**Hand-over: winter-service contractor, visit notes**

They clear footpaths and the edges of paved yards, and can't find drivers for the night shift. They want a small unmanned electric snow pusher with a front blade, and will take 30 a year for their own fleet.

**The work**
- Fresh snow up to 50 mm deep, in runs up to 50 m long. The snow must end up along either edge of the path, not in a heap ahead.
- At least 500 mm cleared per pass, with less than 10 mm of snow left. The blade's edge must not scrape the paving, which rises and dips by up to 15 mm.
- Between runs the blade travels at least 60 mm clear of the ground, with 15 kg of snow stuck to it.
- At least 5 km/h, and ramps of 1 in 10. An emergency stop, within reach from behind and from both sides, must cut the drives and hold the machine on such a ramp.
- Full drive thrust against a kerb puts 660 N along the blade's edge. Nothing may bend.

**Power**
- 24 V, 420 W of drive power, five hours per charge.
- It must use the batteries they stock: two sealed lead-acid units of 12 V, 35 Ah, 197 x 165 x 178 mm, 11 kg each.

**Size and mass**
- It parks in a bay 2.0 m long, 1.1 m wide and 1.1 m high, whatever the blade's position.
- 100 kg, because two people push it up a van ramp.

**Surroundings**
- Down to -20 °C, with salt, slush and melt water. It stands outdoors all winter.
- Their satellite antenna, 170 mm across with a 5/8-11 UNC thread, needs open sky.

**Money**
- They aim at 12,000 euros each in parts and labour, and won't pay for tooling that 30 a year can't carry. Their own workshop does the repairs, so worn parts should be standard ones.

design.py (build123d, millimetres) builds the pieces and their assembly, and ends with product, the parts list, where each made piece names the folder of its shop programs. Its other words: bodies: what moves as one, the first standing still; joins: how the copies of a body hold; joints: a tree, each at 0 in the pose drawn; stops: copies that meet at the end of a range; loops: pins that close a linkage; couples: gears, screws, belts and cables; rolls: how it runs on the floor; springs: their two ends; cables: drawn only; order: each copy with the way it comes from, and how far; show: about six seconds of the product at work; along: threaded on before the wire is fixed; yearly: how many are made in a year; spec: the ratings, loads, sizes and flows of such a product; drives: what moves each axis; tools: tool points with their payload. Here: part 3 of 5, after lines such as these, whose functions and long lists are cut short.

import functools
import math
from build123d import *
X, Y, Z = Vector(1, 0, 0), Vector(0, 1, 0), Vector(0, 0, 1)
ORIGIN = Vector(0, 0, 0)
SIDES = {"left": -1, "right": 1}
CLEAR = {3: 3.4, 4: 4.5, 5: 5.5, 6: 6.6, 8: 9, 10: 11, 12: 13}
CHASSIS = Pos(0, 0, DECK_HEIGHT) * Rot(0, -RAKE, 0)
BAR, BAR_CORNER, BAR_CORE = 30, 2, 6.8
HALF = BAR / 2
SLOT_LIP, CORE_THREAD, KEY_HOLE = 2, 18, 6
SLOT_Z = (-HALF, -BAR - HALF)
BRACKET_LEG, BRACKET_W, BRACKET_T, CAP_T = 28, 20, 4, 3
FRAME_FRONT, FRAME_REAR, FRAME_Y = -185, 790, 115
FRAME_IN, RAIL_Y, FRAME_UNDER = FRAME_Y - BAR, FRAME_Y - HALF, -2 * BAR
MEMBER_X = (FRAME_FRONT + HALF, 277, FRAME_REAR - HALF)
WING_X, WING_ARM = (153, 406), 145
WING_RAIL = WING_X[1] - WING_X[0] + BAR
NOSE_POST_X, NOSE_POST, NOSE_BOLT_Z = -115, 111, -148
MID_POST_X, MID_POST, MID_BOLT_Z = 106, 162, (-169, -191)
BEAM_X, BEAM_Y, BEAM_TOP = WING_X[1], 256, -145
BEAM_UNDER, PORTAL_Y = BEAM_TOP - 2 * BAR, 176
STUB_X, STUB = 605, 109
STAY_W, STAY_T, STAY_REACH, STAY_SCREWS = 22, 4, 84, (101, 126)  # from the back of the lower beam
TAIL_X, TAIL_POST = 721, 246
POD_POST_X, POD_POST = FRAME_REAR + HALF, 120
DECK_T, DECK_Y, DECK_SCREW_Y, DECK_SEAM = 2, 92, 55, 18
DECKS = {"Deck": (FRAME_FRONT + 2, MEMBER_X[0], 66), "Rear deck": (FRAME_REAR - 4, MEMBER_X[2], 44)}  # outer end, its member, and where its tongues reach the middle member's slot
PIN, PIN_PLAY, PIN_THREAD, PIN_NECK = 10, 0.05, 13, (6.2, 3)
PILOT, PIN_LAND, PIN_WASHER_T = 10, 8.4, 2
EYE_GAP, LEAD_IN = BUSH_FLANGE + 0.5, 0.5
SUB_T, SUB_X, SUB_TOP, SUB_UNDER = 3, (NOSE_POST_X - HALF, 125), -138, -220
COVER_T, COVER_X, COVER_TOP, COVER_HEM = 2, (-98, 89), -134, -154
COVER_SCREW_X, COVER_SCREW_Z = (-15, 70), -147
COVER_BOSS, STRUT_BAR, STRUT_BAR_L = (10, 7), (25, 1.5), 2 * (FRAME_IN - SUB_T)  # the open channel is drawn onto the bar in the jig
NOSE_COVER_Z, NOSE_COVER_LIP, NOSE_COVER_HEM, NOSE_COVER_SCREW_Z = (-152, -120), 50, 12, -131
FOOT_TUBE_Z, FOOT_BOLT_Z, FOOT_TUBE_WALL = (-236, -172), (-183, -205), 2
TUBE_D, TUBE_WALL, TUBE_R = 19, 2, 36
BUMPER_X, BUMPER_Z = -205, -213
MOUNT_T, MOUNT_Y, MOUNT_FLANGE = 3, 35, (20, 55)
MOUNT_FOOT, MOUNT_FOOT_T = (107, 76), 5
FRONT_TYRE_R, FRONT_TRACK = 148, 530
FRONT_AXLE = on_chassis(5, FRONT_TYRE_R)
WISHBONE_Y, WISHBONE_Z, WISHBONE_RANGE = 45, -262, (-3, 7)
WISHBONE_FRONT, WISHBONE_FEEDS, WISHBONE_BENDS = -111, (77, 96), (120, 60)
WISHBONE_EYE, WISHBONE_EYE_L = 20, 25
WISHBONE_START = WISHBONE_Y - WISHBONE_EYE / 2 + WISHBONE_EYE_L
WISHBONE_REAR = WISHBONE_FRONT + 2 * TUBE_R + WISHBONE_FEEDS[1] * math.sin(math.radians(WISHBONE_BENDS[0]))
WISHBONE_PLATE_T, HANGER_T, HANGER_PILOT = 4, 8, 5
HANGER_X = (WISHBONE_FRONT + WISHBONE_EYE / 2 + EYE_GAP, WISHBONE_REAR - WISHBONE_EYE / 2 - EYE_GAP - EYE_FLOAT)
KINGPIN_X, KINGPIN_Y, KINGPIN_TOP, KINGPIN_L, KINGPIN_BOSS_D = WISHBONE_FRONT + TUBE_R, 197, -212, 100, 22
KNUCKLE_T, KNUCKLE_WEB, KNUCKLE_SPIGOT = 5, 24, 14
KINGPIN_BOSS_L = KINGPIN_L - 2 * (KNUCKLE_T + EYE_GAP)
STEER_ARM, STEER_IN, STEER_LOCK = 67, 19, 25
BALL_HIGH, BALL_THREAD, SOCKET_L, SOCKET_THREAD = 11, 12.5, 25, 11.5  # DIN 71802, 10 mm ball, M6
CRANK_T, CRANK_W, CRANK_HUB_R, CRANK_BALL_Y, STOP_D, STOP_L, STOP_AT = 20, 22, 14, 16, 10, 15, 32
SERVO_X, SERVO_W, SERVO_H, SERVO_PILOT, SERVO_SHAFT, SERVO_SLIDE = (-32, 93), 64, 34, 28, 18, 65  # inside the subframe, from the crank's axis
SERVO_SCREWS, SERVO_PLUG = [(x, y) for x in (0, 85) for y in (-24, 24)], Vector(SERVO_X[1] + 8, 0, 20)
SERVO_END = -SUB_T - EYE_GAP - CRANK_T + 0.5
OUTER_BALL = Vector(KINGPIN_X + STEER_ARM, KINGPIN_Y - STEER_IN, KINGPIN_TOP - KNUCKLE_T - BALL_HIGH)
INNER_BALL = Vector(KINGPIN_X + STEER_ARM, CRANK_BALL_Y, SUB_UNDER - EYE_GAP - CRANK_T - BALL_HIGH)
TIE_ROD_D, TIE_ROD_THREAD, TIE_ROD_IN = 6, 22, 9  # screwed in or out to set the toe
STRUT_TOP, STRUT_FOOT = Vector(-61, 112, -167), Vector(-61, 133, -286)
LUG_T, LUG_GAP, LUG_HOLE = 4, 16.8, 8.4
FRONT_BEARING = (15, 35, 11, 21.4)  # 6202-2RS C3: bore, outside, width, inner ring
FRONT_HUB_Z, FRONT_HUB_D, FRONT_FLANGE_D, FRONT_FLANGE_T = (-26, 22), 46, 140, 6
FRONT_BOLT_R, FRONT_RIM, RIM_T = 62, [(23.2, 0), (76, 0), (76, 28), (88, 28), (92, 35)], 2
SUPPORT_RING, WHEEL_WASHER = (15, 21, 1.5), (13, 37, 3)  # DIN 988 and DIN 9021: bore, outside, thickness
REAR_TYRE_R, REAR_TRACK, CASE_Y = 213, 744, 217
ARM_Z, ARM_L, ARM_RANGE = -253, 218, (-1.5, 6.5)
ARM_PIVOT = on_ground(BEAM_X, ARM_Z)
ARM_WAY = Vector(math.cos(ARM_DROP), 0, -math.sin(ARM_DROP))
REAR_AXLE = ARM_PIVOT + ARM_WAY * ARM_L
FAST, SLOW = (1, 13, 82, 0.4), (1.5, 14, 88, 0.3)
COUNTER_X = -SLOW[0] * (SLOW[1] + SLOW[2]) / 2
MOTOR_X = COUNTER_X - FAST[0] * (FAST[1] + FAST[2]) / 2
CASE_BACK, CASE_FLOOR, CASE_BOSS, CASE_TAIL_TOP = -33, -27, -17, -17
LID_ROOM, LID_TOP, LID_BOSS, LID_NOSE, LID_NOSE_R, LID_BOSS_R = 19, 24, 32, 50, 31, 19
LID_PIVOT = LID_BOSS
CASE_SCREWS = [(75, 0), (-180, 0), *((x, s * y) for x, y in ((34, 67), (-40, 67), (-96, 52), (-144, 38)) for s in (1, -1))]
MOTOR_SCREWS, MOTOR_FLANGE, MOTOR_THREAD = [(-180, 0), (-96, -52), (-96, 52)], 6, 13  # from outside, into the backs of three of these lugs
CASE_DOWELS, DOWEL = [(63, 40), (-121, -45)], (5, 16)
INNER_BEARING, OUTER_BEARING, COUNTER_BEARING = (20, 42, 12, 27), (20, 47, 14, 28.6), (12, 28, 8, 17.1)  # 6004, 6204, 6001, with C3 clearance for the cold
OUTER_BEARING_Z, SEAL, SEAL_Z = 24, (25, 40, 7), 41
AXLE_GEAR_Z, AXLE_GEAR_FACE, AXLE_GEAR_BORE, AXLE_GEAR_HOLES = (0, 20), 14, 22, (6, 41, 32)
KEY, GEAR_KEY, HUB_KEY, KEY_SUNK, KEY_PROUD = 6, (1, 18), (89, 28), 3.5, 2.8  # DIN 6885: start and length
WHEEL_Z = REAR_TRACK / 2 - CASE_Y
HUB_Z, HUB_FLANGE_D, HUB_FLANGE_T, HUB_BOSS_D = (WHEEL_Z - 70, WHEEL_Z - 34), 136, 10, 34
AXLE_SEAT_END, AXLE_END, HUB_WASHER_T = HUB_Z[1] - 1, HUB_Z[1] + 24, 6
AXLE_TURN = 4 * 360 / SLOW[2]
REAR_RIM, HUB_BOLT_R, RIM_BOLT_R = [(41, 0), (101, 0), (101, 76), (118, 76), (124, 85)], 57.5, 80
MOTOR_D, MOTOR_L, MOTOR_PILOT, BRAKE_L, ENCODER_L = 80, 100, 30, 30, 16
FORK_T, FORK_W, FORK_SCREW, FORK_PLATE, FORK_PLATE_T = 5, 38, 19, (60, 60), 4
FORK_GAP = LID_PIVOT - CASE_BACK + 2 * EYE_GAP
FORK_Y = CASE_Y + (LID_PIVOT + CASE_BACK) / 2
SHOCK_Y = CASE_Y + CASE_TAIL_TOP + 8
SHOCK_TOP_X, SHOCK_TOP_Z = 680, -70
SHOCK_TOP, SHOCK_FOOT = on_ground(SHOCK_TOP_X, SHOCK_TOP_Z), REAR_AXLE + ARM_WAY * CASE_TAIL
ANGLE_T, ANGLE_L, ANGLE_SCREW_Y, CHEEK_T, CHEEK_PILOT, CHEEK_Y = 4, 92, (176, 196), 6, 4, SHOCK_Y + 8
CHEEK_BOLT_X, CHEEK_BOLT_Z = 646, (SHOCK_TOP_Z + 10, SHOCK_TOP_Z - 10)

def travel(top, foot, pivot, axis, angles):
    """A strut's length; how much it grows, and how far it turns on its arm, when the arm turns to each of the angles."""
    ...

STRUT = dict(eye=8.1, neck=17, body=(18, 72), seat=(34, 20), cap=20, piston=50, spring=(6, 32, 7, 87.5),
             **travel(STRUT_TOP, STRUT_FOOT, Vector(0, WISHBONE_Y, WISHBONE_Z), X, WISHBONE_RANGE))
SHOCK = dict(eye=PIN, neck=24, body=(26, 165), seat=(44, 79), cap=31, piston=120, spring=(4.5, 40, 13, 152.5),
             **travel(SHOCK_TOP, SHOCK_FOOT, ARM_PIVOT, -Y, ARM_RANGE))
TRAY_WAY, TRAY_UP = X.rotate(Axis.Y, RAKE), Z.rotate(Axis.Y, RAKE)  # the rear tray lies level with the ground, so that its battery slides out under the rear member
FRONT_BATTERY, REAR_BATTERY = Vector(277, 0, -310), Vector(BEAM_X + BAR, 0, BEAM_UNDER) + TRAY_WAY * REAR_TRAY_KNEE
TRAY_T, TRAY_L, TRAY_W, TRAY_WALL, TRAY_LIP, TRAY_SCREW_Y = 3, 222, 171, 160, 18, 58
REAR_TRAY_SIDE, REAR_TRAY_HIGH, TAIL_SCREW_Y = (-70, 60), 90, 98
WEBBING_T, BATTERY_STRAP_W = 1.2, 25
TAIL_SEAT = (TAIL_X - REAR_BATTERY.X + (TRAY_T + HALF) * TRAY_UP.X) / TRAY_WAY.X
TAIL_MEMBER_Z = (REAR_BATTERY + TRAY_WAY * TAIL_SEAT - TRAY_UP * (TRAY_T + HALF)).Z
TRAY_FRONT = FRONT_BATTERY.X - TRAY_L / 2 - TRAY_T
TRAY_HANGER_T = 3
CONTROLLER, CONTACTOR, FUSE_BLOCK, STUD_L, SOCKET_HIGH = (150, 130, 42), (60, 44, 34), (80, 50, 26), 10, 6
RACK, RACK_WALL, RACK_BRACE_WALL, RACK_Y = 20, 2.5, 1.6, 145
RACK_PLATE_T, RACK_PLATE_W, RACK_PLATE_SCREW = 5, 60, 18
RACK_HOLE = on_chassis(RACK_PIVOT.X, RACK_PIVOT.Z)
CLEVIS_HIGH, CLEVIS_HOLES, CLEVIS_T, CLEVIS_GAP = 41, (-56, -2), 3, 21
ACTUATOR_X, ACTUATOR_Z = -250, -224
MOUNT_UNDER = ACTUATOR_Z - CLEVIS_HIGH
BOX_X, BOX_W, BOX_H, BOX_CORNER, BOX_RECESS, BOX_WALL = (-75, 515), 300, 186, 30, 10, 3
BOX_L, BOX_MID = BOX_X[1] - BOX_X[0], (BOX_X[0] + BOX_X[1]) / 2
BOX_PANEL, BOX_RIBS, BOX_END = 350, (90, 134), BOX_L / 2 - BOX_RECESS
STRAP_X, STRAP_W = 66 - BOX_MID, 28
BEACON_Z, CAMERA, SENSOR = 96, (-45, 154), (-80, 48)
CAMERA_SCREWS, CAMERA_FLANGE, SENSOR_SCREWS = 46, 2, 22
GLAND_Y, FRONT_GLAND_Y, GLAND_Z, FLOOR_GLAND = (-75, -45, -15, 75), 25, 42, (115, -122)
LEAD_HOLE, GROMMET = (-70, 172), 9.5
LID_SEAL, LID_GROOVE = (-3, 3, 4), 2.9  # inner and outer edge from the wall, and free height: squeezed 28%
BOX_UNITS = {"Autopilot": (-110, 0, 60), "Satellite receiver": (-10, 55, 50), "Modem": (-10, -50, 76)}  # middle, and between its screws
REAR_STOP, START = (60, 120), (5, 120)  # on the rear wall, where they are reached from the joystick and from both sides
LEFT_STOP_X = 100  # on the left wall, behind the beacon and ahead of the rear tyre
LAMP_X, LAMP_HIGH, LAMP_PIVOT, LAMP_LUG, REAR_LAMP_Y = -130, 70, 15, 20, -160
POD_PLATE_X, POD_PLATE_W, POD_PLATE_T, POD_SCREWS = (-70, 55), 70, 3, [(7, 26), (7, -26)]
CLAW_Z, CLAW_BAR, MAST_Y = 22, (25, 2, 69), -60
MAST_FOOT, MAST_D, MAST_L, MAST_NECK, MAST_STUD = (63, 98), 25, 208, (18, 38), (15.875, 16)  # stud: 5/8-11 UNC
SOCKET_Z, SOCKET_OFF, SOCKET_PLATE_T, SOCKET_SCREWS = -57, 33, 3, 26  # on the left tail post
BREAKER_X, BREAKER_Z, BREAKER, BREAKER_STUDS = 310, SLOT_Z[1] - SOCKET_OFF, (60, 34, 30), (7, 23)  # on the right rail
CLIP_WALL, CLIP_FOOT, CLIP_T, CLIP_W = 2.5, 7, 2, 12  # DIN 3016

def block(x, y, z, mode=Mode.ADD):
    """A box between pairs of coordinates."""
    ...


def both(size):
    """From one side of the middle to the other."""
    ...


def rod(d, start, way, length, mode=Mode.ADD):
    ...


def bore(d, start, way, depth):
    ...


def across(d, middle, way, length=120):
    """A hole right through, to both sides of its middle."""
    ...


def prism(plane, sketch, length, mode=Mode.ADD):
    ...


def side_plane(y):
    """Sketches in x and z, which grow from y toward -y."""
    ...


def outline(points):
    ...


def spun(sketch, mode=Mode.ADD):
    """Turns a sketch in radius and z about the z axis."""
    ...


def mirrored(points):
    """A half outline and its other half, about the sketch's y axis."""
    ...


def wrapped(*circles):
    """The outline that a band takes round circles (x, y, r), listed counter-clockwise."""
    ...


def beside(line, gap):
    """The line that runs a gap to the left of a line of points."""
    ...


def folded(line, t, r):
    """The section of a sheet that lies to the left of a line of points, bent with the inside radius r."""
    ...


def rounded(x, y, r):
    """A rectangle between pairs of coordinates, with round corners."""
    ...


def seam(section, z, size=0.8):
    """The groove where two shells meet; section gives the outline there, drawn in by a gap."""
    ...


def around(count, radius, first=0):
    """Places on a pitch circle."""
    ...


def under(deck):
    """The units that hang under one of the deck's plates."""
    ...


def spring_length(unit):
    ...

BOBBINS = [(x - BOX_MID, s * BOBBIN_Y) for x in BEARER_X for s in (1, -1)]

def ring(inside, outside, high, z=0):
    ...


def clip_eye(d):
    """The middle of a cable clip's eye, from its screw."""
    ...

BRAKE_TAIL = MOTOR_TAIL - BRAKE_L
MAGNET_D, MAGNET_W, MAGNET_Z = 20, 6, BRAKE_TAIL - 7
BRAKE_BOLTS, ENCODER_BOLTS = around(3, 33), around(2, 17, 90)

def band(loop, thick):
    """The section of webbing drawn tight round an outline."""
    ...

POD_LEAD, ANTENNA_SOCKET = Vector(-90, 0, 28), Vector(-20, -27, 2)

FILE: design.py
def make_joystick_pod():  # one piece with its stick
    rows = [(-117, 40, 44, 64), (-109, 60, 39, 67), (-77, 72, 31, 67), (-59, 76, 0, 67), (21, 84, 0, 66), (29, 84, 9, 65), (53, 82, 10, 64), (59, 70, 15, 59)]
    with BuildPart() as pod:
        loft([Plane.YZ.offset(x) * rounded(both(wide), (low, high), 8) for x, wide, low, high in rows], ruled=True)
        seam(lambda inset: outline(beside([(x, -wide / 2) for x, wide, _, _ in rows[1:]] + [(x, wide / 2) for x, wide, _, _ in rows[:0:-1]], inset)), 47)  # between its two shells
        block((18, 34), (-39, -43), (32, 39), Mode.SUBTRACT)  # service socket
        with BuildPart(mode=Mode.PRIVATE) as stick:
            spun(outline([(0, 60), (24, 60), (24, 67), (14, 74), (9, 75), (9, 80), (13.5, 81), (12, 147), (9.5, 152), (4, 154), (0, 154)]))
        with Locations((11, 0, 0)):
            add(stick.part)
        for x, y in ((-40, 18), (-40, -18), (-70, 0), (44, 20), (44, -20)):  # keys
            rod(14, (x, y, 60), Z, 8 if x < 0 else 6)
        rod(12, POD_LEAD, Z, 12)  # lead outlet
        bore(15, ORIGIN, Z, 5)
        for x, y in POD_SCREWS:
            bore(5, (x, y, 0), Z, 10)
        bore(6, X * -BAR, Z, 10)
    return pod.part


def make_mast_clamp():
    """A claw with a one inch ball, and a double-socket arm that carries a second ball with an M8 stud."""
    x, top = MAST_FOOT
    with BuildPart() as clamp:
        prism(side_plane(14), wrapped((0, 0, 23), (24, -28, 12), (32, 2, 16)), 28)
        for place in ((18, 14), (36, -6)):
            rod(12, (place[0], -16, place[1]), Y, 32)
        rod(11, (30, 0, 8), Vector(x - 30, 0, 8), 30)
        rod(8, (24, 0, -22), Vector(10, 0, -3), 30)
        rod(30, (50, 0, -30), Vector(10, 0, -3), 16)  # knob of the claw
        with BuildPart(mode=Mode.PRIVATE) as arm:
            prism(Plane.XY.offset(6), rounded((x - 14, x + 14), both(32), 9), 77)
            chamfer(arm.edges().filter_by(Plane.XY), 3)
            block((x - 1, x + 1), both(34), (0, 90), Mode.SUBTRACT)
        add(arm.part)
        rod(22, (x, 0, 12), Z, 66)
        rod(10, (x, 0, 44), -Y, 22)
        for wing in both(36):
            prism(side_plane(-20), wrapped((x + wing, 44, 4), (x, 44, 9)), 12)
        rod(10, (x, 0, 76), Z, top - 76)
        rod(MAST_D, (x, 0, top), -Z, 5)
        rod(8, (x, 0, top), Z, 14)
        across(CLAW_BAR[0], ORIGIN, Y)
    return clamp.part


def make_antenna_base():
    with BuildPart() as base:
        with BuildSketch() as section:
            with BuildLine():
                Polyline((84, 42), (84, 45), (0, 45), (0, 0), (20, 0))
                ThreePointArc((20, 0), (44, 26), (84, 42))
            make_face()
        spun(section.sketch)
        rod(14, ANTENNA_SOCKET, Z, 24)  # TNC socket
        bore(MAST_STUD[0], ORIGIN, Z, MAST_STUD[1] + 4)
        bore(MAST_STUD[0] + 0.4, ORIGIN, Z, 4.5)
    return base.part


def make_antenna_dome():
    with BuildPart() as dome:
        with BuildSketch(mode=Mode.PRIVATE) as section:
            with BuildLine():
                Polyline((0, 72), (0, 45), (84, 45), (82, 51))
                TangentArc((0, 72), (82, 51), tangent=(1, 0))
            make_face()
        spun(section.sketch)
    return dome.part


# ---------------------------------------------------------------- lamps and box

LAMP_AXIS, LAMP_BACK = Plane((0, 0, LAMP_HIGH), x_dir=Z, z_dir=-X), 19


def lamp_part(points):
    revolve(LAMP_AXIS * Plane.XZ.location * outline(points), Axis(LAMP_AXIS.origin, X))


def make_lamp_housing():
    with BuildPart() as housing:
        lamp_part([(0, -LAMP_BACK), (33, -LAMP_BACK), (37, -12), (39, 6), (40.5, 8), (40.5, 30), (39, 34), (36, 34), (36, 12), (0, 4)])
        for y in range(-28, 29, 8):  # cooling fins
            block((11, 30), (y - 2, y + 2), (LAMP_HIGH - 40, LAMP_HIGH + 40), Mode.SUBTRACT)
        prism(side_plane(LAMP_LUG / 2), wrapped((0, LAMP_PIVOT, 8), (10, 36, 0), (-10, 31, 0)), LAMP_LUG)
        across(CLEAR[6], (0, 0, LAMP_PIVOT), Y)
    return housing.part


def make_lamp_reflector():
    with BuildPart() as reflector:
        lamp_part([(0, 4), (36, 12), (36, 30), (34, 30), (24, 17), (8, 10), (6, 17), (0, 18)])
    return reflector.part


def make_lamp_lens():
    with BuildPart() as lens:
        lamp_part([(0, 33), (20, 32), (34, 30), (36, 30), (36, 33), (20, 35), (0, 36)])
    return lens.part


def make_lamp_bracket():
    wide = LAMP_LUG / 2 + 2
    with BuildPart() as bracket:
        prism(Plane.YZ.offset(-10), folded([(-wide, LAMP_PIVOT), (-wide, 0), (wide, 0), (wide, LAMP_PIVOT)], 2, 1), 20)
        for s in (1, -1):
            rod(20, (0, s * wide, LAMP_PIVOT), Y * -s, 2)
        across(CLEAR[6], (0, 0, LAMP_PIVOT), Y)
        across(CLEAR[6], ORIGIN, Z, 6)
    return bracket.part


def box_plan(grow):
    """The box's outline with its cut corners, grown on all sides."""
    x, y, cut = BOX_L / 2 + grow, BOX_W / 2 + grow, BOX_CORNER + 0.586 * grow
    return outline(mirrored([(x - cut, -y), (x, cut - y), (x, y - cut), (x - cut, y)]))


BOX_HOLES = [  # diameter, place on the outside, way in
    *((12.2, (BOX_END, y, GLAND_Z), -X) for y in GLAND_Y), (12.2, (*FLOOR_GLAND, 0), Z), *((12.2, (-BOX_END, y, GLAND_Z), X) for y in both(2 * FRONT_GLAND_Y)),
    (GROMMET, (LEAD_HOLE[0], -BOX_W / 2, LEAD_HOLE[1]), Y),
    *((CLEAR[6], (x, y, 0), Z) for x, y in BOBBINS), (22.3, (0, BOX_W / 2, BEACON_Z), -Y), (22.3, (LEFT_STOP_X, -BOX_W / 2, BEACON_Z), Y), *((22.3, (BOX_END, y, z), -X) for y, z in (REAR_STOP, START)),
    *((CLEAR[4] if x else 8, (x, -BOX_W / 2, BEACON_Z), Y) for x in (-28, 0, 28)),
    *((CLEAR[4] if off else 8, (-BOX_END, y + off, z), X) for (y, z), span in ((CAMERA, CAMERA_SCREWS), (SENSOR, SENSOR_SCREWS)) for off in (0, *both(span)))]


def make_box():
    with BuildPart() as box:
        prism(Plane.XY, box_plan(-BOX_RECESS), BOX_H)
        block(both(BOX_PANEL), both(BOX_W), (0, BOX_H))
        prism(Plane.XY.offset(BOX_H - 6), box_plan(6), 6)  # rim
        with BuildPart(mode=Mode.PRIVATE) as ribs:
            for z in BOX_RIBS:
                prism(Plane.XY.offset(z - 1.5), box_plan(0), 3)
            prism(Plane.XY.offset(8), box_plan(1), 24)  # corner feet
            loft([Plane.XY.offset(32) * box_plan(1), Plane.XY.offset(44) * box_plan(-BOX_RECESS)], ruled=True)
            block(both(2 * BOX_L), both(BOX_W - 2 * BOX_CORNER - 12), (0, BOX_H), Mode.SUBTRACT)
            block(both(BOX_PANEL), both(2 * BOX_W), (0, BOX_H), Mode.SUBTRACT)
            for a in (1, -1):
                for b in (1, -1):
                    corner, flank = BOX_L / 2 - BOX_CORNER, BOX_W / 2 - BOX_CORNER
                    block((a * (corner - 4), a * (corner - 1)), (b * (BOX_W / 2 - 12), b * BOX_W / 2), (30, BOX_H - 3))
                    block((a * (BOX_END - 2), a * BOX_L / 2), (b * (flank - 6), b * (flank - 3)), (30, BOX_H - 3))
                    block((a * BOX_PANEL / 2, a * (BOX_PANEL / 2 + 3)), (b * (BOX_W / 2 - 12), b * (BOX_W / 2 + 1)), (8, BOX_H - 3))
        add(ribs.part)
        prism(Plane.XY.offset(BOX_WALL), box_plan(-BOX_RECESS - BOX_WALL), BOX_H, Mode.SUBTRACT)
        block(both(BOX_PANEL - 2 * BOX_WALL), both(BOX_W - 2 * BOX_WALL), (BOX_WALL, BOX_H), Mode.SUBTRACT)
        lane = [STRAP_X + x for x in both(STRAP_W + 0.2)]
        block(lane, both(2 * BOX_W), (BOX_H - WEBBING_T, BOX_H), Mode.SUBTRACT)
        for s in (1, -1):
            block(lane, (s * BOX_W / 2, s * BOX_W), (BOX_H - 7, BOX_H), Mode.SUBTRACT)
        with BuildPart(mode=Mode.SUBTRACT):
            for d, place, way in BOX_HOLES:
                rod(d, place, way, BOX_WALL)
    return box.part


LATCH_W, LATCH_X, LATCH_TOP = 170, BOX_L / 2 + 2, 14


def seal_path():
    with BuildSketch() as path:
        add(box_plan(LID_SEAL[1]))
        add(box_plan(LID_SEAL[0]), mode=Mode.SUBTRACT)
    return path.sketch


def make_lid_seal():  # at its free height
    with BuildPart() as seal:
        prism(Plane.XY.offset(LID_GROOVE - LID_SEAL[2]), seal_path(), LID_SEAL[2])
    return seal.part


def make_lid():
    with BuildPart() as lid:
        prism(Plane.XY.offset(-7), box_plan(12), 5)
        prism(Plane.XY.offset(-2), box_plan(10), 20)
        loft([Plane.XY.offset(18) * box_plan(10), Plane.XY.offset(33) * box_plan(0)], ruled=True)
        prism(Plane.XY.offset(-7), box_plan(6.5), 7, Mode.SUBTRACT)
        prism(Plane.XY, box_plan(-22), 21, Mode.SUBTRACT)
        prism(Plane.XY, seal_path(), LID_GROOVE, Mode.SUBTRACT)
        for s in (1, -1):
            prism(side_plane(BOX_W), outline([(s * 128 + x, z) for x, z in ((-14, 24), (14, 24), (21, 34), (-21, 34))]), 2 * BOX_W, Mode.SUBTRACT)  # lanes for straps
            block((s * (LATCH_X - 12), s * BOX_L), both(LATCH_W + 2), (LATCH_TOP, 40), Mode.SUBTRACT)
            block((s * (BOX_L / 2 + 6), s * BOX_L), both(LATCH_W + 2), (-8, 40), Mode.SUBTRACT)
    return lid.part


def make_latch():  # one piece with its wire bail and grip
    with BuildPart() as latch:
        hook = [(-2, -9), (10, -9), (13, -6), (13, 14), (6, 24), (-11, 24), (-11, LATCH_TOP), (4, LATCH_TOP), (4, -6), (-2, -6)]
        prism(side_plane(LATCH_W / 2), outline(hook), LATCH_W)
        rod(11, (-3, -50, 28), Y, 100)  # grip
        for s in (1, -1):
            for corners in (((-3, s * 48, 30), (-3, s * 80, 30), (-3, s * 80, 18)), ((7, s * 78, -7), (7, s * 78, -17), (-9, s * 78, -26))):
                with BuildLine() as bail:
                    FilletPolyline(*corners, radius=5)
                with BuildSketch(Plane(corners[0], z_dir=bail.wire() % 0)) as wire:
                    Circle(1.5)
                sweep(wire.sketch, bail.wire())
    return latch.part


def make_box_strap():  # its cam buckle is left out
    with BuildPart() as strap:
        rail, wall = RACK_Y + RACK / 2, BOX_W / 2
        prism(Plane.YZ.offset(-STRAP_W / 2), band(mirrored([(rail, -RACK), (rail, 0), (wall, BOX_H - WEBBING_T)]), WEBBING_T), STRAP_W)
    return strap.part


def make_beacon_base():
    with BuildPart() as base:
        spun(outline([(0, 0), (41, 0), (41, 9), (38, 12), (0, 12)]))
        for x in both(56):
            bore(4, (x, 0, 0), Z, 9)
    return base.part


def make_beacon_lens():
    with BuildPart() as lens:
        spun(outline([(0, 12), (37, 12), (37, 20), (35, 21), (34, 38), (31, 43), (24, 44), (23, 43), (15, 45), (14, 44), (0, 45.5)]))
    return lens.part


def make_stop_button():  # 22 mm panel hole; one piece with its head
    with BuildPart() as button:
        spun(outline([(0, -42), (10, -42), (10, -16), (11, -16), (11, 0), (15, 0), (15, 8), (9, 9), (9, 18), (20, 19), (20, 26), (14, 30), (0, 31)]))
    return button.part


def make_start_button():  # 22 mm panel hole; one piece with its head
    with BuildPart() as button:
        spun(outline([(0, -42), (10, -42), (10, -16), (11, -16), (11, 0), (15, 0), (15, 10), (14, 11), (12, 11), (12, 9), (0, 9.5)]))
    return button.part


def make_camera():
    with BuildPart() as camera:
        prism(Plane.XY, rounded(both(CAMERA_SCREWS + 12), both(16), 4), CAMERA_FLANGE)
        prism(Plane.XY, rounded(both(34), both(36), 4), 34)
        prism(Plane.XY.offset(31), rounded(both(26), both(28), 2), 3, Mode.SUBTRACT)  # bezel
        ring(9, 15, 2.5, 31)  # lens
        for x in both(CAMERA_SCREWS):
            across(CLEAR[4], X * x, Z)
    return camera.part


def make_obstacle_sensor():
    with BuildPart() as sensor:
        prism(Plane.XY, rounded(both(44), both(40), 4), 24)
        for x in both(SENSOR_SCREWS):
            bore(4, X * x, Z, 9)
        for x in both(20):
            bore(15, (x, 0, 22), Z, 2)
    return sensor.part


UNIT_SIZES = {"Autopilot": (84, 46, 22), "Satellite receiver": (70, 46, 20), "Modem": (96, 70, 25)}
UNIT_PLUGS = {"Autopilot": {"bus": (30, 12), "board": (30, -8), "receiver": (6, 12), "modem": (6, -8), "sensor": (-28, -10)},
              "Satellite receiver": {"autopilot": (-22, 0), "antenna": (15, 0), "modem": (-4, -12)},
              "Modem": {"board": (36, 20), "camera": (-8, 0), "autopilot": (-25, 0), "receiver": (14, 22)}}


def plate_unit(name):
    """A cased unit that stands on two M4 screws, with keyed sockets on top."""
    long, wide, high = UNIT_SIZES[name]
    prism(Plane.XY, rounded(both(long), both(wide), 4), high)
    for x, y in UNIT_PLUGS[name].values():
        block((x - 7, x + 7), (y - 5, y + 5), (high, high + SOCKET_HIGH))
    for x in both(BOX_UNITS[name][2]):
        bore(4, (x, 0, 0), Z, 9)


def make_autopilot():
    with BuildPart() as unit:
        plate_unit("Autopilot")
    return unit.part


def make_satellite_receiver():
    with BuildPart() as unit:
        plate_unit("Satellite receiver")
    return unit.part


def make_modem():
    with BuildPart() as unit:
        plate_unit("Modem")
        for y in both(44):  # aerials
            rod(9, (-38, y, 25), Z, 105)
    return unit.part


# ---------------------------------------------------------------- putting it together

places, bodies, joins, joints, loops, stops, couples, drives, springs, wheels = {}, {"chassis": []}, [], [], [], [], [], [], [], []


class Bench:
    """Pieces that are put together in one place, in the sizes of its frame and in the order of the calls."""

    def __init__(self, name, frame=CHASSIS, body="chassis"):
        self.name, self.frame, self.body, self.steps = name, frame, body, []

    def aside(self, name, body=None, frame=Location()):
        return Bench(name, self.frame * frame, body or self.body)

    def point(self, at):
        return (self.frame * Pos(at)).position

    def way(self, way):
        return (self.point(way) - self.point(ORIGIN)).normalized()

    def course(self, *corners):
        return [(self.body, self.point(corner)) for corner in corners]

    def lay(self, piece, at=ORIGIN, z=Z, x=None, body=None):
        x = x or (X if abs(z.normalized().X) < 0.9 else Y)
        places.setdefault(piece, []).append(self.frame * Plane(at, x_dir=x - z * (x.dot(z) / z.dot(z)), z_dir=z).location)
        copy = f"{piece}-{len(places[piece])}"
        bodies.setdefault(body or self.body, []).append(copy)
        return copy

    def step(self, copies, come, travel):
        """come: the way they come from, or their moves from their place outward."""
        how = {"path": [self.way(move) * move.length for move in come]} if isinstance(come, list) else {"from": self.way(come), "travel": travel}
        self.steps.append({"put": copies, **(how if self.steps else {})})

    def put(self, piece, at=ORIGIN, z=Z, x=None, come=None, travel=40, body=None):
        copy = self.lay(piece, at, z, x, body)
        self.step([copy], come or z, travel)
        return copy

    def unit(self, parts, at=ORIGIN, z=Z, x=None, come=None, travel=40):
        """The parts of one bought unit, each with its body."""
        copies = [self.lay(piece, at, z, x, body) for piece, body in parts]
        self.step(copies, come or z, travel)
        return copies

    def take(self, other, come, travel=40):
        """Puts in what was built aside."""
        self.step(["@" + other.name], come, travel)
        self.steps.insert(-1, {"group": other.name, "steps": other.steps})

    def weld(self, to, piece, at=ORIGIN, z=Z, x=None, come=None, travel=40):
        copy = self.put(piece, at, z, x, come, travel)
        joins.extend([copy, other, "weld"] for other in to)
        return copy

    def press(self, into, piece, at=ORIGIN, z=Z, x=None, come=None, travel=20):
        copy = self.put(piece, at, z, x, come, travel)
        joins.append([copy, into, "press"])
        return copy

    def screw(self, piece, at, z, body=None, leaves=None):
        travel = int(piece.rpartition("x")[2]) + (PIN_THREAD if "Shoulder" in piece else 0) + 3
        return self.put(piece, at, z, come=[z * 2 * travel, leaves] if leaves else None, travel=travel, body=body)

    def bolt(self, piece, at, z, grip, leaves=None):
        """A screw through a grip, and its locknut; leaves: the nut's way out of a closed place."""
        self.screw(piece, at, z)
        self.put("Locknut " + piece.split()[-1].partition("x")[0], Vector(at) - z * grip, -z, come=[z * -16, leaves] if leaves else None, travel=16)

    def bushes(self, eyes, middle, axis, width):
        for eye, way in zip(eyes * 2, (axis, -axis)):
            self.press(eye, "Bush", middle + way * width / 2, way, travel=12)

    def pivot(self, length, seat, z, body=None, land=0):
        """A shoulder screw whose shoulder ends at seat; land: the thickness behind which a locknut holds it."""
        self.screw(f"Shoulder screw 10x{length}", seat + z * length, z, body)
        if land:
            self.put("Locknut M8", seat - z * land, -z, travel=14, body=body)

    def fork_pin(self, length, end, z, body=None):
        """A shoulder screw whose shoulder runs through both leaves of a fork, to a washer and a locknut."""
        self.pivot(length, end, z, body)
        self.put("Large washer", end, -z, travel=PIN_THREAD + 1, body=body)
        self.put("Locknut M8", end - z * PIN_WASHER_T, -z, travel=14, body=body)

    def joint(self, name, on, at, axis, kind="hinge", **more):
        joints.append({"name": name, "type": kind, "on": on, "moves": name, "at": self.point(at), "axis": self.way(axis), **more})

    def loop(self, between, at, axis, **more):
        loops.append({"between": between, "at": self.point(at), "axis": self.way(axis), **more})


class Bar(Bench):
    """A slotted profile, loaded with its slot nuts before it goes in."""

    def __init__(self, piece, start, along, thin, length):
        super().__init__(f"{piece.lower()} {len(places.get(piece, ())) + 1}")
        self.start, self.along, self.thin, self.length, self.nuts = Vector(start), along, thin, length, []
        self.copy = self.put(piece, start, along, thin)
        self.step(self.nuts, along, length + 10)

    def nut(self, at, out):
        self.nuts.append(self.lay("Slot nut", at, out, self.along))

    def ends(self):
        return [(self.start, -self.along), (self.start + self.along * self.length, self.along)]

    def blind_screws(self, ends=(0, 1), cores=(0,)):
        """Screws in its cores, whose heads slide into the slot of the next profile."""
        for end, out in (self.ends()[k] for k in ends):
            for core in cores:
                self.screw("Button screw M8x16", end + out * SLOT_LIP + Z * core, out)

    def corner(self, other, at, along, out, in_core=False):
        """Fits a bracket to this profile, and gives the screw that will fasten it to the other."""
        at = Vector(at)
        self.put("Corner bracket M8" if in_core else "Corner bracket", at, out, along, travel=30)
        if not in_core:
            self.nut(at + along * HALF, out)
        self.screw("Button screw M8x16" if in_core else "Button screw M6x12", at + along * HALF + out * BRACKET_T, out)
        other.nut(at + out * HALF, along)
        return "Button screw M6x12", at + out * HALF + along * BRACKET_T, along


def fasten(bench, bar, at, out, thick, leaves=None):
    """A screw through a plate into a slot nut."""
    bar.nut(at, out)
    bench.screw("Button screw M6x12" if thick > 3 else "Button screw M6x10", Vector(at) + out * thick, out, leaves=leaves)


def clip(bar, d, at, out, aside):
    """A cable clip on a profile, with its eye to one side. Gives the cable's straight way through it, along out x aside."""
    robot.put(f"Cable clip {d}", at, out, aside, travel=20)
    fasten(robot, bar, at, out, CLIP_T)
    eye = Vector(at) + aside * clip_eye(d).X + out * clip_eye(d).Z
    return robot.course(*(eye + out.cross(aside) * k for k in (-18 - 2 * d, -CLIP_W / 2 - 1, CLIP_W / 2 + 1, 18 + 2 * d)))

def mount(bench, bar, come, travel, screws, leaves=None):
    bench.take(bar, come, travel)
    for screw in screws:
        bench.screw(*screw, leaves=leaves)


def cap(bench, bar, size, ends=(0, 1)):
    for end, out in (bar.ends()[k] for k in ends):
        bench.press(bar.copy, "End cap " + size, end, out, bar.thin, travel=12)


def bearing(bench, name, at, come, housing_body, shaft_body, hub=None, shaft=None):
    """Presses a ball bearing on by the ring that turns: into a hub, or onto a shaft. Its other ring slides."""
    outer, inner = bench.unit([(f"Outer ring {name}", housing_body), (f"Inner ring {name}", shaft_body)], at, come=come, travel=45 if hub else AXLE_END)
    joins.append([outer, hub, "press"] if hub else [inner, shaft, "press"])


def coil_over(bench, name, kind, unit, foot, top, axis, arm, sense):
    """Builds a coil-over between an arm and the chassis, and gives it as a group."""
    way = (top - foot).normalized()
    group = bench.aside(name, name, Plane(foot, x_dir=axis.cross(way), z_dir=way).location)
    body, piston = group.unit([(f"{kind} damper body", None), (f"{kind} damper rod", name + " rod")])
    spring = group.put(f"{kind} spring", Z * unit["seat"][1], travel=spring_length(unit) + 12)
    group.put(f"{kind} spring cap", travel=90, body=name + " rod")
    group.joint(name, arm, ORIGIN, Y, range=sorted(sense * end for end in unit["swing"]))
    group.joint(name + " rod", name, Z * unit["piston"], Z, "slide", range=sorted(unit["stroke"]))
    group.loop([name + " rod", "chassis"], Z * unit["length"], Y)
    stops.extend({"joint": name + " rod", "at": end, "between": [piston, body]} for end in unit["stroke"])
    springs.append({"copy": spring, "from": [name, group.point(Z * unit["seat"][1])], "to": [name + " rod", group.point(Z * (unit["length"] - unit["cap"]))]})
    return group


def lamp(bench, name, foot, backward=False):
    """A work lamp in its bracket, once that is screwed down."""
    stand = bench.aside(name, frame=Pos(foot) * Rot(0, 0, 180 * backward))
    stand.steps = bench.steps
    stand.unit([("Lamp housing", None), ("Lamp reflector", None), ("Lamp lens", None)], travel=40)
    out = Y * (1 if backward else math.copysign(1, foot.Y))
    stand.bolt("Cap screw M6x35", out * (LAMP_LUG / 2 + 2) + Z * LAMP_PIVOT, out, LAMP_LUG + 4)


robot = Bench("robot")
level = Bench("robot", Location(), "rack")
level.steps = robot.steps

# The frame
middle = Bar("Middle member", (MEMBER_X[1], -FRAME_IN, -HALF), Y, X, 2 * FRAME_IN)
middle.blind_screws()
robot.take(middle, Z)
rails = {s: Bar("Main rail", (FRAME_FRONT, s * RAIL_Y, -BAR), X, Y, FRAME_REAR - FRAME_FRONT) for s in SIDES.values()}
for rail in rails.values():
    robot.take(rail, X, MEMBER_X[1] - FRAME_FRONT + BAR)
front_member, rear_member = (Bar("End member", (x, -FRAME_IN, -BAR), Y, X, 2 * FRAME_IN) for x in MEMBER_X[::2])
for member, come in ((front_member, -X), (rear_member, X)):
    member.blind_screws(cores=both(BAR))
    robot.take(member, come)

# The frame is squared in a jig. The portal's posts are tightened last, so that its arms pass the rails with room and then slide home.
portal = robot.aside("portal")
beam = Bar("Lower beam", (BEAM_X, -BEAM_Y, BEAM_TOP - BAR), Y, X, 2 * BEAM_Y)
portal.take(beam, Z)
cap(portal, beam, "30x60")
root_screws, portal_posts, nose_posts, tail_posts, stubs = [], {}, {}, {}, {}
for side, s in SIDES.items():
    out = Y * s
    fork = portal.aside(f"{side} fork")
    clevis = fork.put("Arm fork", (BEAM_X, s * FORK_Y, BEAM_UNDER), x=X * s)
    fork.weld([clevis], "Fork plate", (BEAM_X - HALF, s * FORK_Y, BEAM_TOP - BAR), -X, -Y, come=Z)
    portal.take(fork, -X, 50)
    for y in both(2 * FORK_SCREW):
        fasten(portal, beam, (BEAM_X, s * FORK_Y + y, BEAM_UNDER), -Z, FORK_T)
        for z in SLOT_Z:
            fasten(portal, beam, (BEAM_X - HALF, s * FORK_Y + y, BEAM_TOP + z), -X, FORK_PLATE_T)
    post = portal_posts[s] = Bar("Portal post", (BEAM_X, s * PORTAL_Y, BEAM_TOP), Z, X, -BAR - BEAM_TOP)
    mount(portal, post, Z, 40, [post.corner(beam, (BEAM_X, s * PORTAL_Y + k * BAR, BEAM_TOP), Z, Y * k) for k in (1, -1)])
    arm = Bar("Wing arm", (BEAM_X, s * FRAME_Y, -HALF), out, X, WING_ARM)
    arm.blind_screws([1])
    root_screws += [arm.corner(rails[s], (BEAM_X + k * HALF, s * FRAME_Y, -HALF), out, X * k) for k in (1, -1)]
    mount(portal, arm, Z, 40, [arm.corner(post, (BEAM_X, s * PORTAL_Y + k * BAR, -BAR), Y * k, -Z) for k in (1, -1)], leaves=X * 80)
mount(robot, portal, -Z, 80, root_screws)

for side, s in SIDES.items():
    out, rail = Y * s, rails[s]
    cap(robot, rail, "30x60")
    robot.put("Beam stay", (BEAM_X + HALF, s * RAIL_Y, FRAME_UNDER), come=X - Z)
    for z in SLOT_Z:
        fasten(robot, beam, (BEAM_X + HALF, s * RAIL_Y, BEAM_TOP + z), X, STAY_T)
    for x in STAY_SCREWS:
        fasten(robot, rail, (BEAM_X + HALF + x, s * RAIL_Y, FRAME_UNDER), -Z, STAY_T)
    plate, plate_at = robot.aside(f"{side} rack plate"), Vector(RACK_HOLE.X, s * FRAME_Y, 0)
    plate.weld([plate.put("Rack plate", plate_at, out, X * -s)], "Rack boss", plate_at + Z * RACK_HOLE.Z, -out)
    robot.take(plate, out)
    for x in both(2 * RACK_PLATE_SCREW):
        for z in SLOT_Z:
            fasten(robot, rail, plate_at + Vector(x, 0, z), out, RACK_PLATE_T)
    arm = Bar("Wing arm", (WING_X[0], s * FRAME_Y, -HALF), out, X, WING_ARM)
    arm.blind_screws([1])
    mount(robot, arm, out, 40, [arm.corner(rail, arm.start + way * HALF, out, way) for way in (-X, -Z)])
    wing = Bar("Wing rail", (WING_X[0] - HALF, s * (FRAME_Y + WING_ARM + HALF), -HALF), X, Y, WING_RAIL)
    robot.take(wing, -X, WING_RAIL + 10)
    cap(robot, wing, "30x30")
    stub = stubs[s] = Bar("Shock stub", (STUB_X, s * FRAME_Y, -BAR), out, X, STUB)
    # The shock twists the stub, so it has brackets behind it as well
    mount(robot, stub, out, 40, [stub.corner(rail, (STUB_X + k * HALF, s * FRAME_Y, z), out, X * k) for k in (-1, 1) for z in SLOT_Z])
    cap(robot, stub, "30x60", [1])
    robot.put(f"{side.title()} shock angle", (STUB_X + HALF, 0, 0), come=X)
    for y in ANGLE_SCREW_Y:
        for z in SLOT_Z:
            fasten(robot, stub, (STUB_X + HALF, s * y, z), X, ANGLE_T)
    robot.put("Shock cheek", (SHOCK_TOP_X, s * CHEEK_Y, SHOCK_TOP_Z), out)
    for z in CHEEK_BOLT_Z:
        robot.bolt("Hex bolt M8x20", (CHEEK_BOLT_X, s * (CHEEK_Y + CHEEK_T), z), out, CHEEK_T + ANGLE_T)
    post = tail_posts[s] = Bar("Tail post", (TAIL_X, s * (FRAME_Y + HALF), -BAR), -Z, Y, TAIL_POST)
    mount(robot, post, out, 50, [post.corner(rail, (TAIL_X, s * FRAME_Y, -BAR), out, Z, in_core=True), post.corner(rail, (TAIL_X, s * FRAME_Y, FRAME_UNDER), -Z, -out)])

shelf = robot.aside("rear tray")
rear_tray = shelf.put("Rear tray", REAR_BATTERY, TRAY_UP)
tail = Bar("Tail member", (TAIL_X, -FRAME_Y, TAIL_MEMBER_Z), Y, TRAY_WAY, 2 * FRAME_Y)
tail.blind_screws()
shelf.take(tail, -TRAY_UP)
for s in SIDES.values():
    fasten(shelf, tail, REAR_BATTERY + TRAY_WAY * TAIL_SEAT - TRAY_UP * TRAY_T + Y * s * TAIL_SCREW_Y, TRAY_UP, TRAY_T)
robot.take(shelf, -Z, 130)
for s in SIDES.values():
    fasten(robot, beam, (BEAM_X, s * TRAY_SCREW_Y, BEAM_UNDER), -Z, TRAY_T)

# The front axle: subframe, steering servo, bell crank, and on each side a wishbone with knuckle, tie rod and strut.
# Its posts are bolted to it on the bench, and then find their own place under the rails.
axle = robot.aside("front axle")
subframe = axle.put("Subframe")
for x, k in zip(HANGER_X, (1, -1)):
    axle.weld([subframe], "Wishbone hanger", (x, 0, WISHBONE_Z), X * k, Y * k, come=-Z)
axle.weld([subframe], "Strut bar", (STRUT_TOP.X, -STRUT_BAR_L / 2, STRUT_TOP.Z), Y, come=Z, travel=60)
crank_at = Vector(KINGPIN_X, 0, SUB_UNDER)
for s in SIDES.values():
    for x in COVER_SCREW_X:
        axle.weld([subframe], "Cover boss", (x, s * (FRAME_IN - SUB_T), COVER_SCREW_Z), Y * -s, travel=20)
    for x in (LUG_GAP / 2, -LUG_GAP / 2 - LUG_T):
        axle.weld([subframe], "Upper strut lug", (STRUT_TOP.X + x, s * STRUT_TOP.Y, STRUT_TOP.Z), X, Y * s, come=Y * s)
    stop = axle.weld([subframe], "Steering stop", crank_at + Vector(STOP_AT, s * (CRANK_W + STOP_D) / 2, 0).rotate(Axis.Z, s * STEER_LOCK), -Z)
    stops.append({"joint": "steering", "at": s * STEER_LOCK, "between": ["Bell crank-1", stop]})
servo_at = crank_at + Z * SUB_T
servo = axle.unit([("Servo case", None), ("Servo output", "steering")], servo_at, come=[X * SERVO_SLIDE, Z * 120])
for x, y in SERVO_SCREWS:
    axle.screw("Button screw M6x12", crank_at + Vector(x, y, 0), -Z)
axle.put("Gear key", servo_at + Vector(SERVO_SHAFT / 2 - KEY_SUNK, 0, SERVO_END + 0.5), come=X, travel=10, body="steering")
crank_under = crank_at - Z * (EYE_GAP + CRANK_T)
axle.put("Bell crank", crank_under, come=-Z, travel=70, body="steering")
axle.put("Large washer", crank_under, -Z, body="steering")
axle.screw("Button screw M8x16", crank_under - Z * PIN_WASHER_T, -Z, "steering")
axle.joint("steering", "chassis", crank_at, Z, range=[-STEER_LOCK, STEER_LOCK])
drives.append({"joint": "steering", "by": servo, "rated": 15, "peak": 35, "speed": 60})  # twisting both tyres on dry asphalt takes 12 N m

for side, s in SIDES.items():
    out, here = Y * s, lambda v: Vector(v.X, s * v.Y, v.Z)
    kingpin = Vector(KINGPIN_X, s * KINGPIN_Y, KINGPIN_TOP)
    corner = axle.aside(f"{side} corner", f"{side} knuckle")
    clevis = corner.put(f"{side.title()} knuckle", kingpin)
    corner.weld([clevis], "Stub axle", FRONT_AXLE + out * (KINGPIN_Y + KNUCKLE_WEB), out)

    tie = axle.aside(f"{side} tie rod", f"{side} tie rod")
    inner, outer = here(INNER_BALL), here(OUTER_BALL)
    along = (outer - inner).normalized()
    tie.put("Tie rod", inner + along * (SOCKET_L - TIE_ROD_IN), along)
    for ball, way, body in ((inner, along, "steering"), (outer, -along, f"{side} knuckle")):
        tie.put("Nut M6", ball + way * SOCKET_L, way, come=-way, travel=20)
        tie.step([tie.lay("Ball socket", ball, Z - way * way.Z, way), tie.lay("Ball stud", ball, body=body)], -way, 20)
    corner.take(tie, -Z, 25)
    corner.put("Locknut M6", outer + Z * (BALL_HIGH + KNUCKLE_T))

    wishbone = axle.aside(f"{side} wishbone", f"{side} wishbone")
    tube = wishbone.put("Wishbone tube", (WISHBONE_FRONT, s * WISHBONE_START, WISHBONE_Z), Z * s)
    eyes = {x: wishbone.weld([tube], "Wishbone eye", (x, s * WISHBONE_Y, WISHBONE_Z), out, come=-out) for x in (WISHBONE_FRONT, WISHBONE_REAR)}
    plates = [wishbone.weld([tube], "Wishbone plate", (KINGPIN_X, s * KINGPIN_Y, WISHBONE_Z + (k * (TUBE_D + WISHBONE_PLATE_T) - s * WISHBONE_PLATE_T) / 2), Z * s, come=Z * k)
              for k in (-1, 1)]
    boss_top = kingpin - Z * (KNUCKLE_T + EYE_GAP)
    boss = wishbone.weld(plates, "Kingpin boss", boss_top, -Z, come=Z, travel=70)
    for x in (LUG_GAP / 2, -LUG_GAP / 2 - LUG_T):
        wishbone.weld(plates[:1], "Lower strut lug", here(STRUT_FOOT) + X * s * x, X * s, out, come=-Z)
    for x, eye in eyes.items():
        wishbone.bushes([eye], Vector(x, s * WISHBONE_Y, WISHBONE_Z), X, WISHBONE_EYE)
    wishbone.bushes([boss], boss_top - Z * KINGPIN_BOSS_L / 2, Z, KINGPIN_BOSS_L)
    axle.joint(f"{side} wishbone", "chassis", ((WISHBONE_FRONT + WISHBONE_REAR) / 2, s * WISHBONE_Y, WISHBONE_Z), X * s, range=WISHBONE_RANGE)
    wishbone.take(coil_over(axle, f"{side} strut", "Front", STRUT, here(STRUT_FOOT), here(STRUT_TOP), X, f"{side} wishbone", s), here(STRUT_TOP - STRUT_FOOT), 60)
    wishbone.bolt("Cap screw M8x35", here(STRUT_FOOT) - X * (LUG_GAP / 2 + LUG_T), -X, LUG_GAP + 2 * LUG_T)
    corner.take(wishbone, -out, 50)
    corner.fork_pin(KINGPIN_L, kingpin - Z * KINGPIN_L, Z)

    axle.take(corner, -Z, 140)
    for x, way, length in zip(HANGER_X, (-X, X), (30, 35)):
        axle.pivot(length, Vector(x, s * WISHBONE_Y, WISHBONE_Z) - way * HANGER_PILOT, way, land=HANGER_T - HANGER_PILOT)
    axle.bolt("Cap screw M8x35", here(STRUT_TOP) - X * (LUG_GAP / 2 + LUG_T), -X, LUG_GAP + 2 * LUG_T)
    axle.joint(f"{side} knuckle", f"{side} wishbone", kingpin - Z * KINGPIN_L / 2, Z)
    axle.joint(f"{side} tie rod", "steering", inner, along, "ball")
    axle.loop([f"{side} tie rod", f"{side} knuckle"], outer, Z, type="ball")

post_screws = []
for s in SIDES.values():
    out, post = Y * s, Bar("Middle post", (MID_POST_X, s * RAIL_Y, FRAME_UNDER), -Z, Y, MID_POST)
    nose = nose_posts[s] = Bar("Nose post", (NOSE_POST_X, s * RAIL_Y, FRAME_UNDER), -Z, Y, NOSE_POST)
    post_screws += [nose.corner(rails[s], nose.start + X * HALF, -Z, X), *(post.corner(rails[s], post.start + X * k * HALF, -Z, X * k) for k in (1, -1))]
    axle.take(nose, out)
    axle.put("Large washer", (NOSE_POST_X, s * FRAME_Y, NOSE_BOLT_Z), out, travel=15)
    axle.bolt("Hex bolt M8x45", (NOSE_POST_X, s * (FRAME_Y + PIN_WASHER_T), NOSE_BOLT_Z), out, PIN_WASHER_T + BAR + SUB_T)
    axle.take(post, out)
    axle.put("Tray hanger", (MID_POST_X, 0, sum(MID_BOLT_Z) / 2), Z * s, come=out, travel=90)
    for z in MID_BOLT_Z:
        axle.bolt("Hex bolt M8x50", (MID_POST_X, s * (FRAME_Y + TRAY_HANGER_T), z), out, TRAY_HANGER_T + BAR + SUB_T)
mount(robot, axle, -Z, 130, post_screws)

clips = {"charge": [clip(stubs[-1], 10, (STUB_X, -140, FRAME_UNDER), -Z, -Y), clip(rails[-1], 10, (340, -RAIL_Y, FRAME_UNDER), -Z, -Y)],
         "pod": clip(stubs[1], 6, (STUB_X, 140, FRAME_UNDER), -Z, Y),
         "poles": {s: clip(rails[s], 7, (600, s * RAIL_Y, FRAME_UNDER), -Z, Y * s) for s in SIDES.values()},
         "actuator": [clip(rails[-1], 6, (70, -FRAME_Y, SLOT_Z[1]), -Y, X), clip(nose_posts[-1], 6, (NOSE_POST_X, -FRAME_Y, -112), -Y, -Z)],
         "coil": clip(rails[1], 6, (360, FRAME_Y, SLOT_Z[1]), Y, -Z),
         **{name: clip(portal_posts[-1], 6, (BEAM_X + HALF, y - PORTAL_Y, -70), X, -Y) for name, y in (("supply", HALF), ("bus", -HALF))}}

bumper = robot.aside("bumper")
channel = bumper.put("Actuator mount", X * FRAME_FRONT)
sole = bumper.weld([channel], "Mount foot", (FRAME_FRONT, 0, MOUNT_UNDER - MOUNT_FOOT_T), come=-Z)
for s in SIDES.values():
    tube = bumper.weld([channel], "Bumper tube", (SUB_X[0], s * RAIL_Y, BUMPER_Z), Z * -s, Y * -s, come=Y * s)
    foot = bumper.weld([tube], "Bumper foot", (NOSE_POST_X, s * RAIL_Y, FOOT_TUBE_Z[0]), x=Y, come=X)
    for z in FOOT_BOLT_Z:
        bumper.weld([foot], "Foot sleeve", (NOSE_POST_X, s * FRAME_IN, z), Y * s, travel=BAR + 2)
for y in (CLEVIS_GAP / 2 + CLEVIS_T, -CLEVIS_GAP / 2):
    bumper.weld([sole], "Mount cheek", (ACTUATOR_X, y, ACTUATOR_Z), -Y, come=-X, travel=90)
robot.put("Nose cover", X * SUB_X[0], come=-X, travel=70)
for s in SIDES.values():
    fasten(robot, nose_posts[s], (SUB_X[0], s * RAIL_Y, NOSE_COVER_SCREW_Z), -X, COVER_T)
robot.take(bumper, -X, 100)
for z in SLOT_Z:
    fasten(robot, front_member, (FRAME_FRONT, 0, z), -X, MOUNT_T)
for s in SIDES.values():
    for z in FOOT_BOLT_Z:
        robot.bolt("Hex bolt M8x45", (NOSE_POST_X, s * FRAME_Y, z), Y * s, BAR + SUB_T)
robot.put("Front cover", come=[Z * 21, -Y * 300])
for s in SIDES.values():
    for x in COVER_SCREW_X:
        robot.screw("Button screw M5x12", (x, s * (FRAME_IN + COVER_T), COVER_SCREW_Z), Y * s)

# The rear drives, each built on the bench, hung in its fork and sprung. With its wheel off, one comes out by its pivot screw, its shock screw and three plugs.
# The bearings are pressed onto the shafts, which then slide into the case in mesh. The motor comes off from outside, with the case shut.
# The case is packed with cold-weather grease; the film of sealant between its halves, under the motor, on its screws and in the seal sleeve is left out
GEARING = FAST[2] / FAST[1] * SLOW[2] / SLOW[1]
for side, s in SIDES.items():
    out, wheel, counter, rotor = Y * s, f"{side} rear wheel", f"{side} countershaft", f"{side} rotor"
    drive = Bench(f"{side} drive", Plane(REAR_AXLE + out * CASE_Y, x_dir=ARM_WAY, z_dir=out).location, f"{side} arm")
    case = drive.put("Gear case")
    for x, y in CASE_DOWELS:
        drive.press(case, "Dowel", (x, y, -DOWEL[1] / 2))

    motor = drive.aside(f"{side} motor", frame=Pos(MOTOR_X, 0, 0))
    stator, armature = motor.lay("Motor stator"), motor.lay("Motor rotor", x=X.rotate(Axis.Z, 180 / FAST[1]), body=rotor)
    motor.step([stator, armature], Z, 0)
    joins.append([motor.unit([("Brake body", None), ("Brake disc", rotor)], come=-Z, travel=50)[1], armature, "press"])
    for place in BRAKE_BOLTS:
        motor.screw("Cap screw M4x35", place + Z * BRAKE_TAIL, -Z)
    motor.put("Encoder magnet", come=-Z, travel=20, body=rotor)
    motor.screw("Set screw M3x6", (MAGNET_D / 2, 0, MAGNET_Z), X, rotor)
    motor.put("Encoder body", come=-Z, travel=20)
    for place in ENCODER_BOLTS:
        motor.screw("Cap screw M3x20", place + Z * (BRAKE_TAIL - ENCODER_L), -Z)
    drive.take(motor, -Z)
    for x, y in MOTOR_SCREWS:
        drive.screw("Cap screw M5x16", (x, y, CASE_BACK - MOTOR_FLANGE), -Z)

    cluster = drive.aside(counter, counter, Pos(COUNTER_X, 0, 0))
    pinion = cluster.put("Countershaft", x=X.rotate(Axis.Z, 180 / SLOW[1]))
    fast_gear = cluster.press(pinion, "Fast gear", come=-Z, travel=30)
    for z, come in ((CASE_BOSS - COUNTER_BEARING[2], -Z), (LID_ROOM, Z)):
        bearing(cluster, "6001", Z * z, come, drive.body, counter, shaft=pinion)
    shaft = drive.aside(f"{side} axle", wheel, Rot(0, 0, AXLE_TURN))
    spindle = shaft.put("Rear axle")
    bearing(shaft, "6004", Z * (CASE_BOSS - INNER_BEARING[2]), -Z, drive.body, wheel, shaft=spindle)
    shaft.put("Gear key", (AXLE_GEAR_BORE / 2 - KEY_SUNK, 0, GEAR_KEY[0]), come=X, travel=10)
    slow_gear = shaft.put("Axle gear", travel=AXLE_END)
    shaft.put("Gear ring", Z * AXLE_GEAR_Z[1], travel=AXLE_END)
    bearing(shaft, "6204", Z * OUTER_BEARING_Z, Z, drive.body, wheel, shaft=spindle)
    gears = drive.aside(f"{side} gears")
    gears.take(shaft, Z)
    gears.take(cluster, -X)
    drive.take(gears, Z)

    lid = drive.aside(f"{side} cover")
    cover = lid.put("Gear cover")
    lid.press(cover, "Shaft seal", Z * SEAL_Z)
    drive.take(lid, Z, AXLE_END + 5)
    for x, y in CASE_SCREWS:
        drive.screw("Cap screw M5x35", (x, y, LID_TOP), Z)
    drive.bushes([cover, case], Vector(-ARM_L, 0, (LID_PIVOT + CASE_BACK) / 2), Z, LID_PIVOT - CASE_BACK)

    hub = drive.aside(wheel, wheel, Rot(0, 0, AXLE_TURN))
    hub.steps = drive.steps
    hub.put("Seal sleeve", Z * (OUTER_BEARING_Z + OUTER_BEARING[2]), travel=AXLE_END)
    hub.put("Hub key", (INNER_BEARING[0] / 2 - KEY_SUNK, 0, HUB_KEY[0]), come=X, travel=10)
    hub.put("Rear hub", travel=60)
    hub.put("Hub washer", Z * HUB_Z[1])
    hub.put("Locknut M12", Z * (HUB_Z[1] + HUB_WASHER_T))

    robot.take(drive, -Z, 130)
    robot.fork_pin(80, Vector(BEAM_X, s * (FORK_Y - FORK_GAP / 2 - FORK_T), ARM_Z), out)
    level.joint(f"{side} arm", "chassis", ARM_PIVOT + out * FORK_Y, -Y, range=ARM_RANGE)
    level.take(coil_over(level, f"{side} shock", "Rear", SHOCK, SHOCK_FOOT + out * SHOCK_Y, SHOCK_TOP + out * SHOCK_Y, Y, f"{side} arm", -1), X, 70)
    level.pivot(16, SHOCK_FOOT + out * (CASE_Y + CASE_TAIL_TOP), out, f"{side} arm")
    level.pivot(20, SHOCK_TOP + out * (CHEEK_Y + CHEEK_PILOT), -out, "chassis", land=CHEEK_T - CHEEK_PILOT)

    tyre = hub.aside(f"{side} rear tyre", frame=Pos(0, 0, WHEEL_Z))
    rims = [tyre.put("Rear rim inner", z=-Z)]
    rubber = tyre.put("Rear tyre", z=Z * -s, come=Z, travel=110)
    rims.append(tyre.put("Rear rim outer", travel=110))
    joins.extend([rubber, rim, "press"] for rim in rims)  # the tube's air holds the beads too
    for place in around(6, RIM_BOLT_R, 30):
        tyre.bolt("Hex bolt M8x16", place + Z * RIM_T, Z, 2 * RIM_T)
    hub.steps = robot.steps
    hub.take(tyre, Z, 120)
    for place in around(4, HUB_BOLT_R, 45):
        hub.screw("Cap screw M10x16", place + Z * (WHEEL_Z + RIM_T), Z)

    for name, at in ((wheel, ORIGIN), (counter, X * COUNTER_X), (rotor, Vector(MOTOR_X, 0, CASE_BACK - MOTOR_L / 2))):
        drive.joint(name, f"{side} arm", at, Z * -s)
    couples.append({"follows": counter, "drive": wheel, "ratio": -SLOW[2] / SLOW[1], "between": [pinion, slow_gear]})
    couples.append({"follows": rotor, "drive": counter, "ratio": -FAST[2] / FAST[1], "between": [armature, fast_gear]})
    # 210 W at 3000 rpm is 0.67 N m, and 1.9 N m at the controller's 28 A; the gears pass 94%
    drives.append({"joint": wheel, "by": [stator, armature], "rated": round(0.67 * GEARING * 0.94), "peak": round(1.9 * GEARING * 0.94), "speed": round(3000 * 6 / GEARING), "brake": True})
    wheels.append([wheel, rubber])

# The front wheels
for side, s in SIDES.items():
    name, knuckle_body = f"{side} front wheel", f"{side} knuckle"
    wheel = robot.aside(name, name, Plane(FRONT_AXLE + Y * s * FRONT_TRACK / 2, x_dir=X, z_dir=Y * s).location)
    hub = wheel.put("Front hub")
    bearing(wheel, "6202", Z * FRONT_HUB_Z[0], -Z, name, knuckle_body, hub=hub)
    wheel.put("Bearing spacer", Z * (FRONT_HUB_Z[0] + FRONT_BEARING[2]), body=knuckle_body)
    bearing(wheel, "6202", Z * (FRONT_HUB_Z[1] - FRONT_BEARING[2]), Z, name, knuckle_body, hub=hub)
    rims = [wheel.put("Front rim inner", z=-Z, come=Z, travel=65)]
    rubber = wheel.put("Front tyre", travel=70)
    rims.append(wheel.put("Front rim outer", travel=60))
    joins.extend([rubber, rim, "press"] for rim in rims)  # the tube's air holds the beads too
    for place in around(4, FRONT_BOLT_R, 45):
        wheel.bolt("Hex bolt M8x20", place + Z * RIM_T, Z, 2 * RIM_T + FRONT_FLANGE_T)
    robot.take(wheel, Y * s, 90)
    for piece, off in (("Support ring", 0), ("Wheel washer", SUPPORT_RING[2]), ("Locknut M12", SUPPORT_RING[2] + WHEEL_WASHER[2])):
        robot.put(piece, FRONT_AXLE + Y * s * (FRONT_TRACK / 2 + FRONT_HUB_Z[1] + off), Y * s, body=knuckle_body)
    wheel.joint(name, knuckle_body, ORIGIN, Z * -s)
    wheels.append([name, rubber])

# Batteries, deck and what stands on the tail. The front battery slides out to the left, the rear one backward under the rear member, where its poles are reached.
front_tray = robot.put("Front tray", FRONT_BATTERY, come=-Z, travel=180)
for s in SIDES.values():
    for z in SLOT_Z:
        fasten(robot, beam, (BEAM_X - HALF, s * TRAY_SCREW_Y, BEAM_TOP + z), -X, TRAY_T, leaves=Y * s * 400)
    for z in MID_BOLT_Z:
        robot.bolt("Button screw M6x16", (TRAY_FRONT + TRAY_T, s * TRAY_SCREW_Y, z), X, TRAY_T + TRAY_HANGER_T)
for tray, at, up, facing, come in ((front_tray, FRONT_BATTERY, Z, -X, [Z * (TRAY_LIP + 3), -Y * 400]), (rear_tray, REAR_BATTERY, TRAY_UP, X, [TRAY_WAY * 400])):
    battery, strap = robot.put("Battery", at, up, facing, come), robot.lay("Battery strap", at, up)
    robot.steps.append({"put": [strap], "in_place": "tied"})
    joins.extend([[strap, battery, "tie"], [strap, tray, "tie"]])

for (piece, (_, x, tongue)), member in zip(DECKS.items(), (front_member, rear_member)):
    deck = robot.aside(piece.lower())
    deck.put(piece)
    for name, (at, span) in under(piece).items():
        deck.put(name, X * at, come=-Z)
        for end in both(span):
            deck.screw("Button screw M5x10", (at + end, 0, DECK_T), Z)
    robot.take(deck, Z, 60)
    for s in SIDES.values():
        fasten(robot, member, (x, s * DECK_SCREW_Y, 0), Z, DECK_T)
        fasten(robot, middle, (MEMBER_X[1], s * tongue, 0), Z, DECK_T)

switch = robot.aside("breaker", frame=Plane((BREAKER_X, FRAME_Y, BREAKER_Z), x_dir=-X, z_dir=Y).location)
switch.put("Socket plate")
switch.put("Breaker", x=-X, come=-Z)
switch.put("Socket nut", Z * SOCKET_PLATE_T)
robot.take(switch, Y, 50)
for x in both(SOCKET_SCREWS):
    fasten(robot, rails[1], (BREAKER_X + x, FRAME_Y, SLOT_Z[1]), Y, SOCKET_PLATE_T)

socket_at = Vector(TAIL_X + HALF, -FRAME_Y - HALF - SOCKET_OFF, SOCKET_Z)
socket = robot.aside("charge socket", frame=Plane(socket_at, x_dir=-Z, z_dir=X).location)
socket.put("Socket plate")
socket.put("Charge socket", Z * SOCKET_PLATE_T)
socket.put("Socket nut", z=-Z)
robot.take(socket, X)
for z in both(SOCKET_SCREWS):
    fasten(robot, tail_posts[-1], socket_at + Vector(0, SOCKET_OFF, z), X, SOCKET_PLATE_T)
post = Bar("Pod post", (POD_POST_X, 0, FRAME_UNDER), Z, X, POD_POST)
top = Vector(POD_POST_X, 0, FRAME_UNDER + POD_POST)
post.put("Pod plate", top)
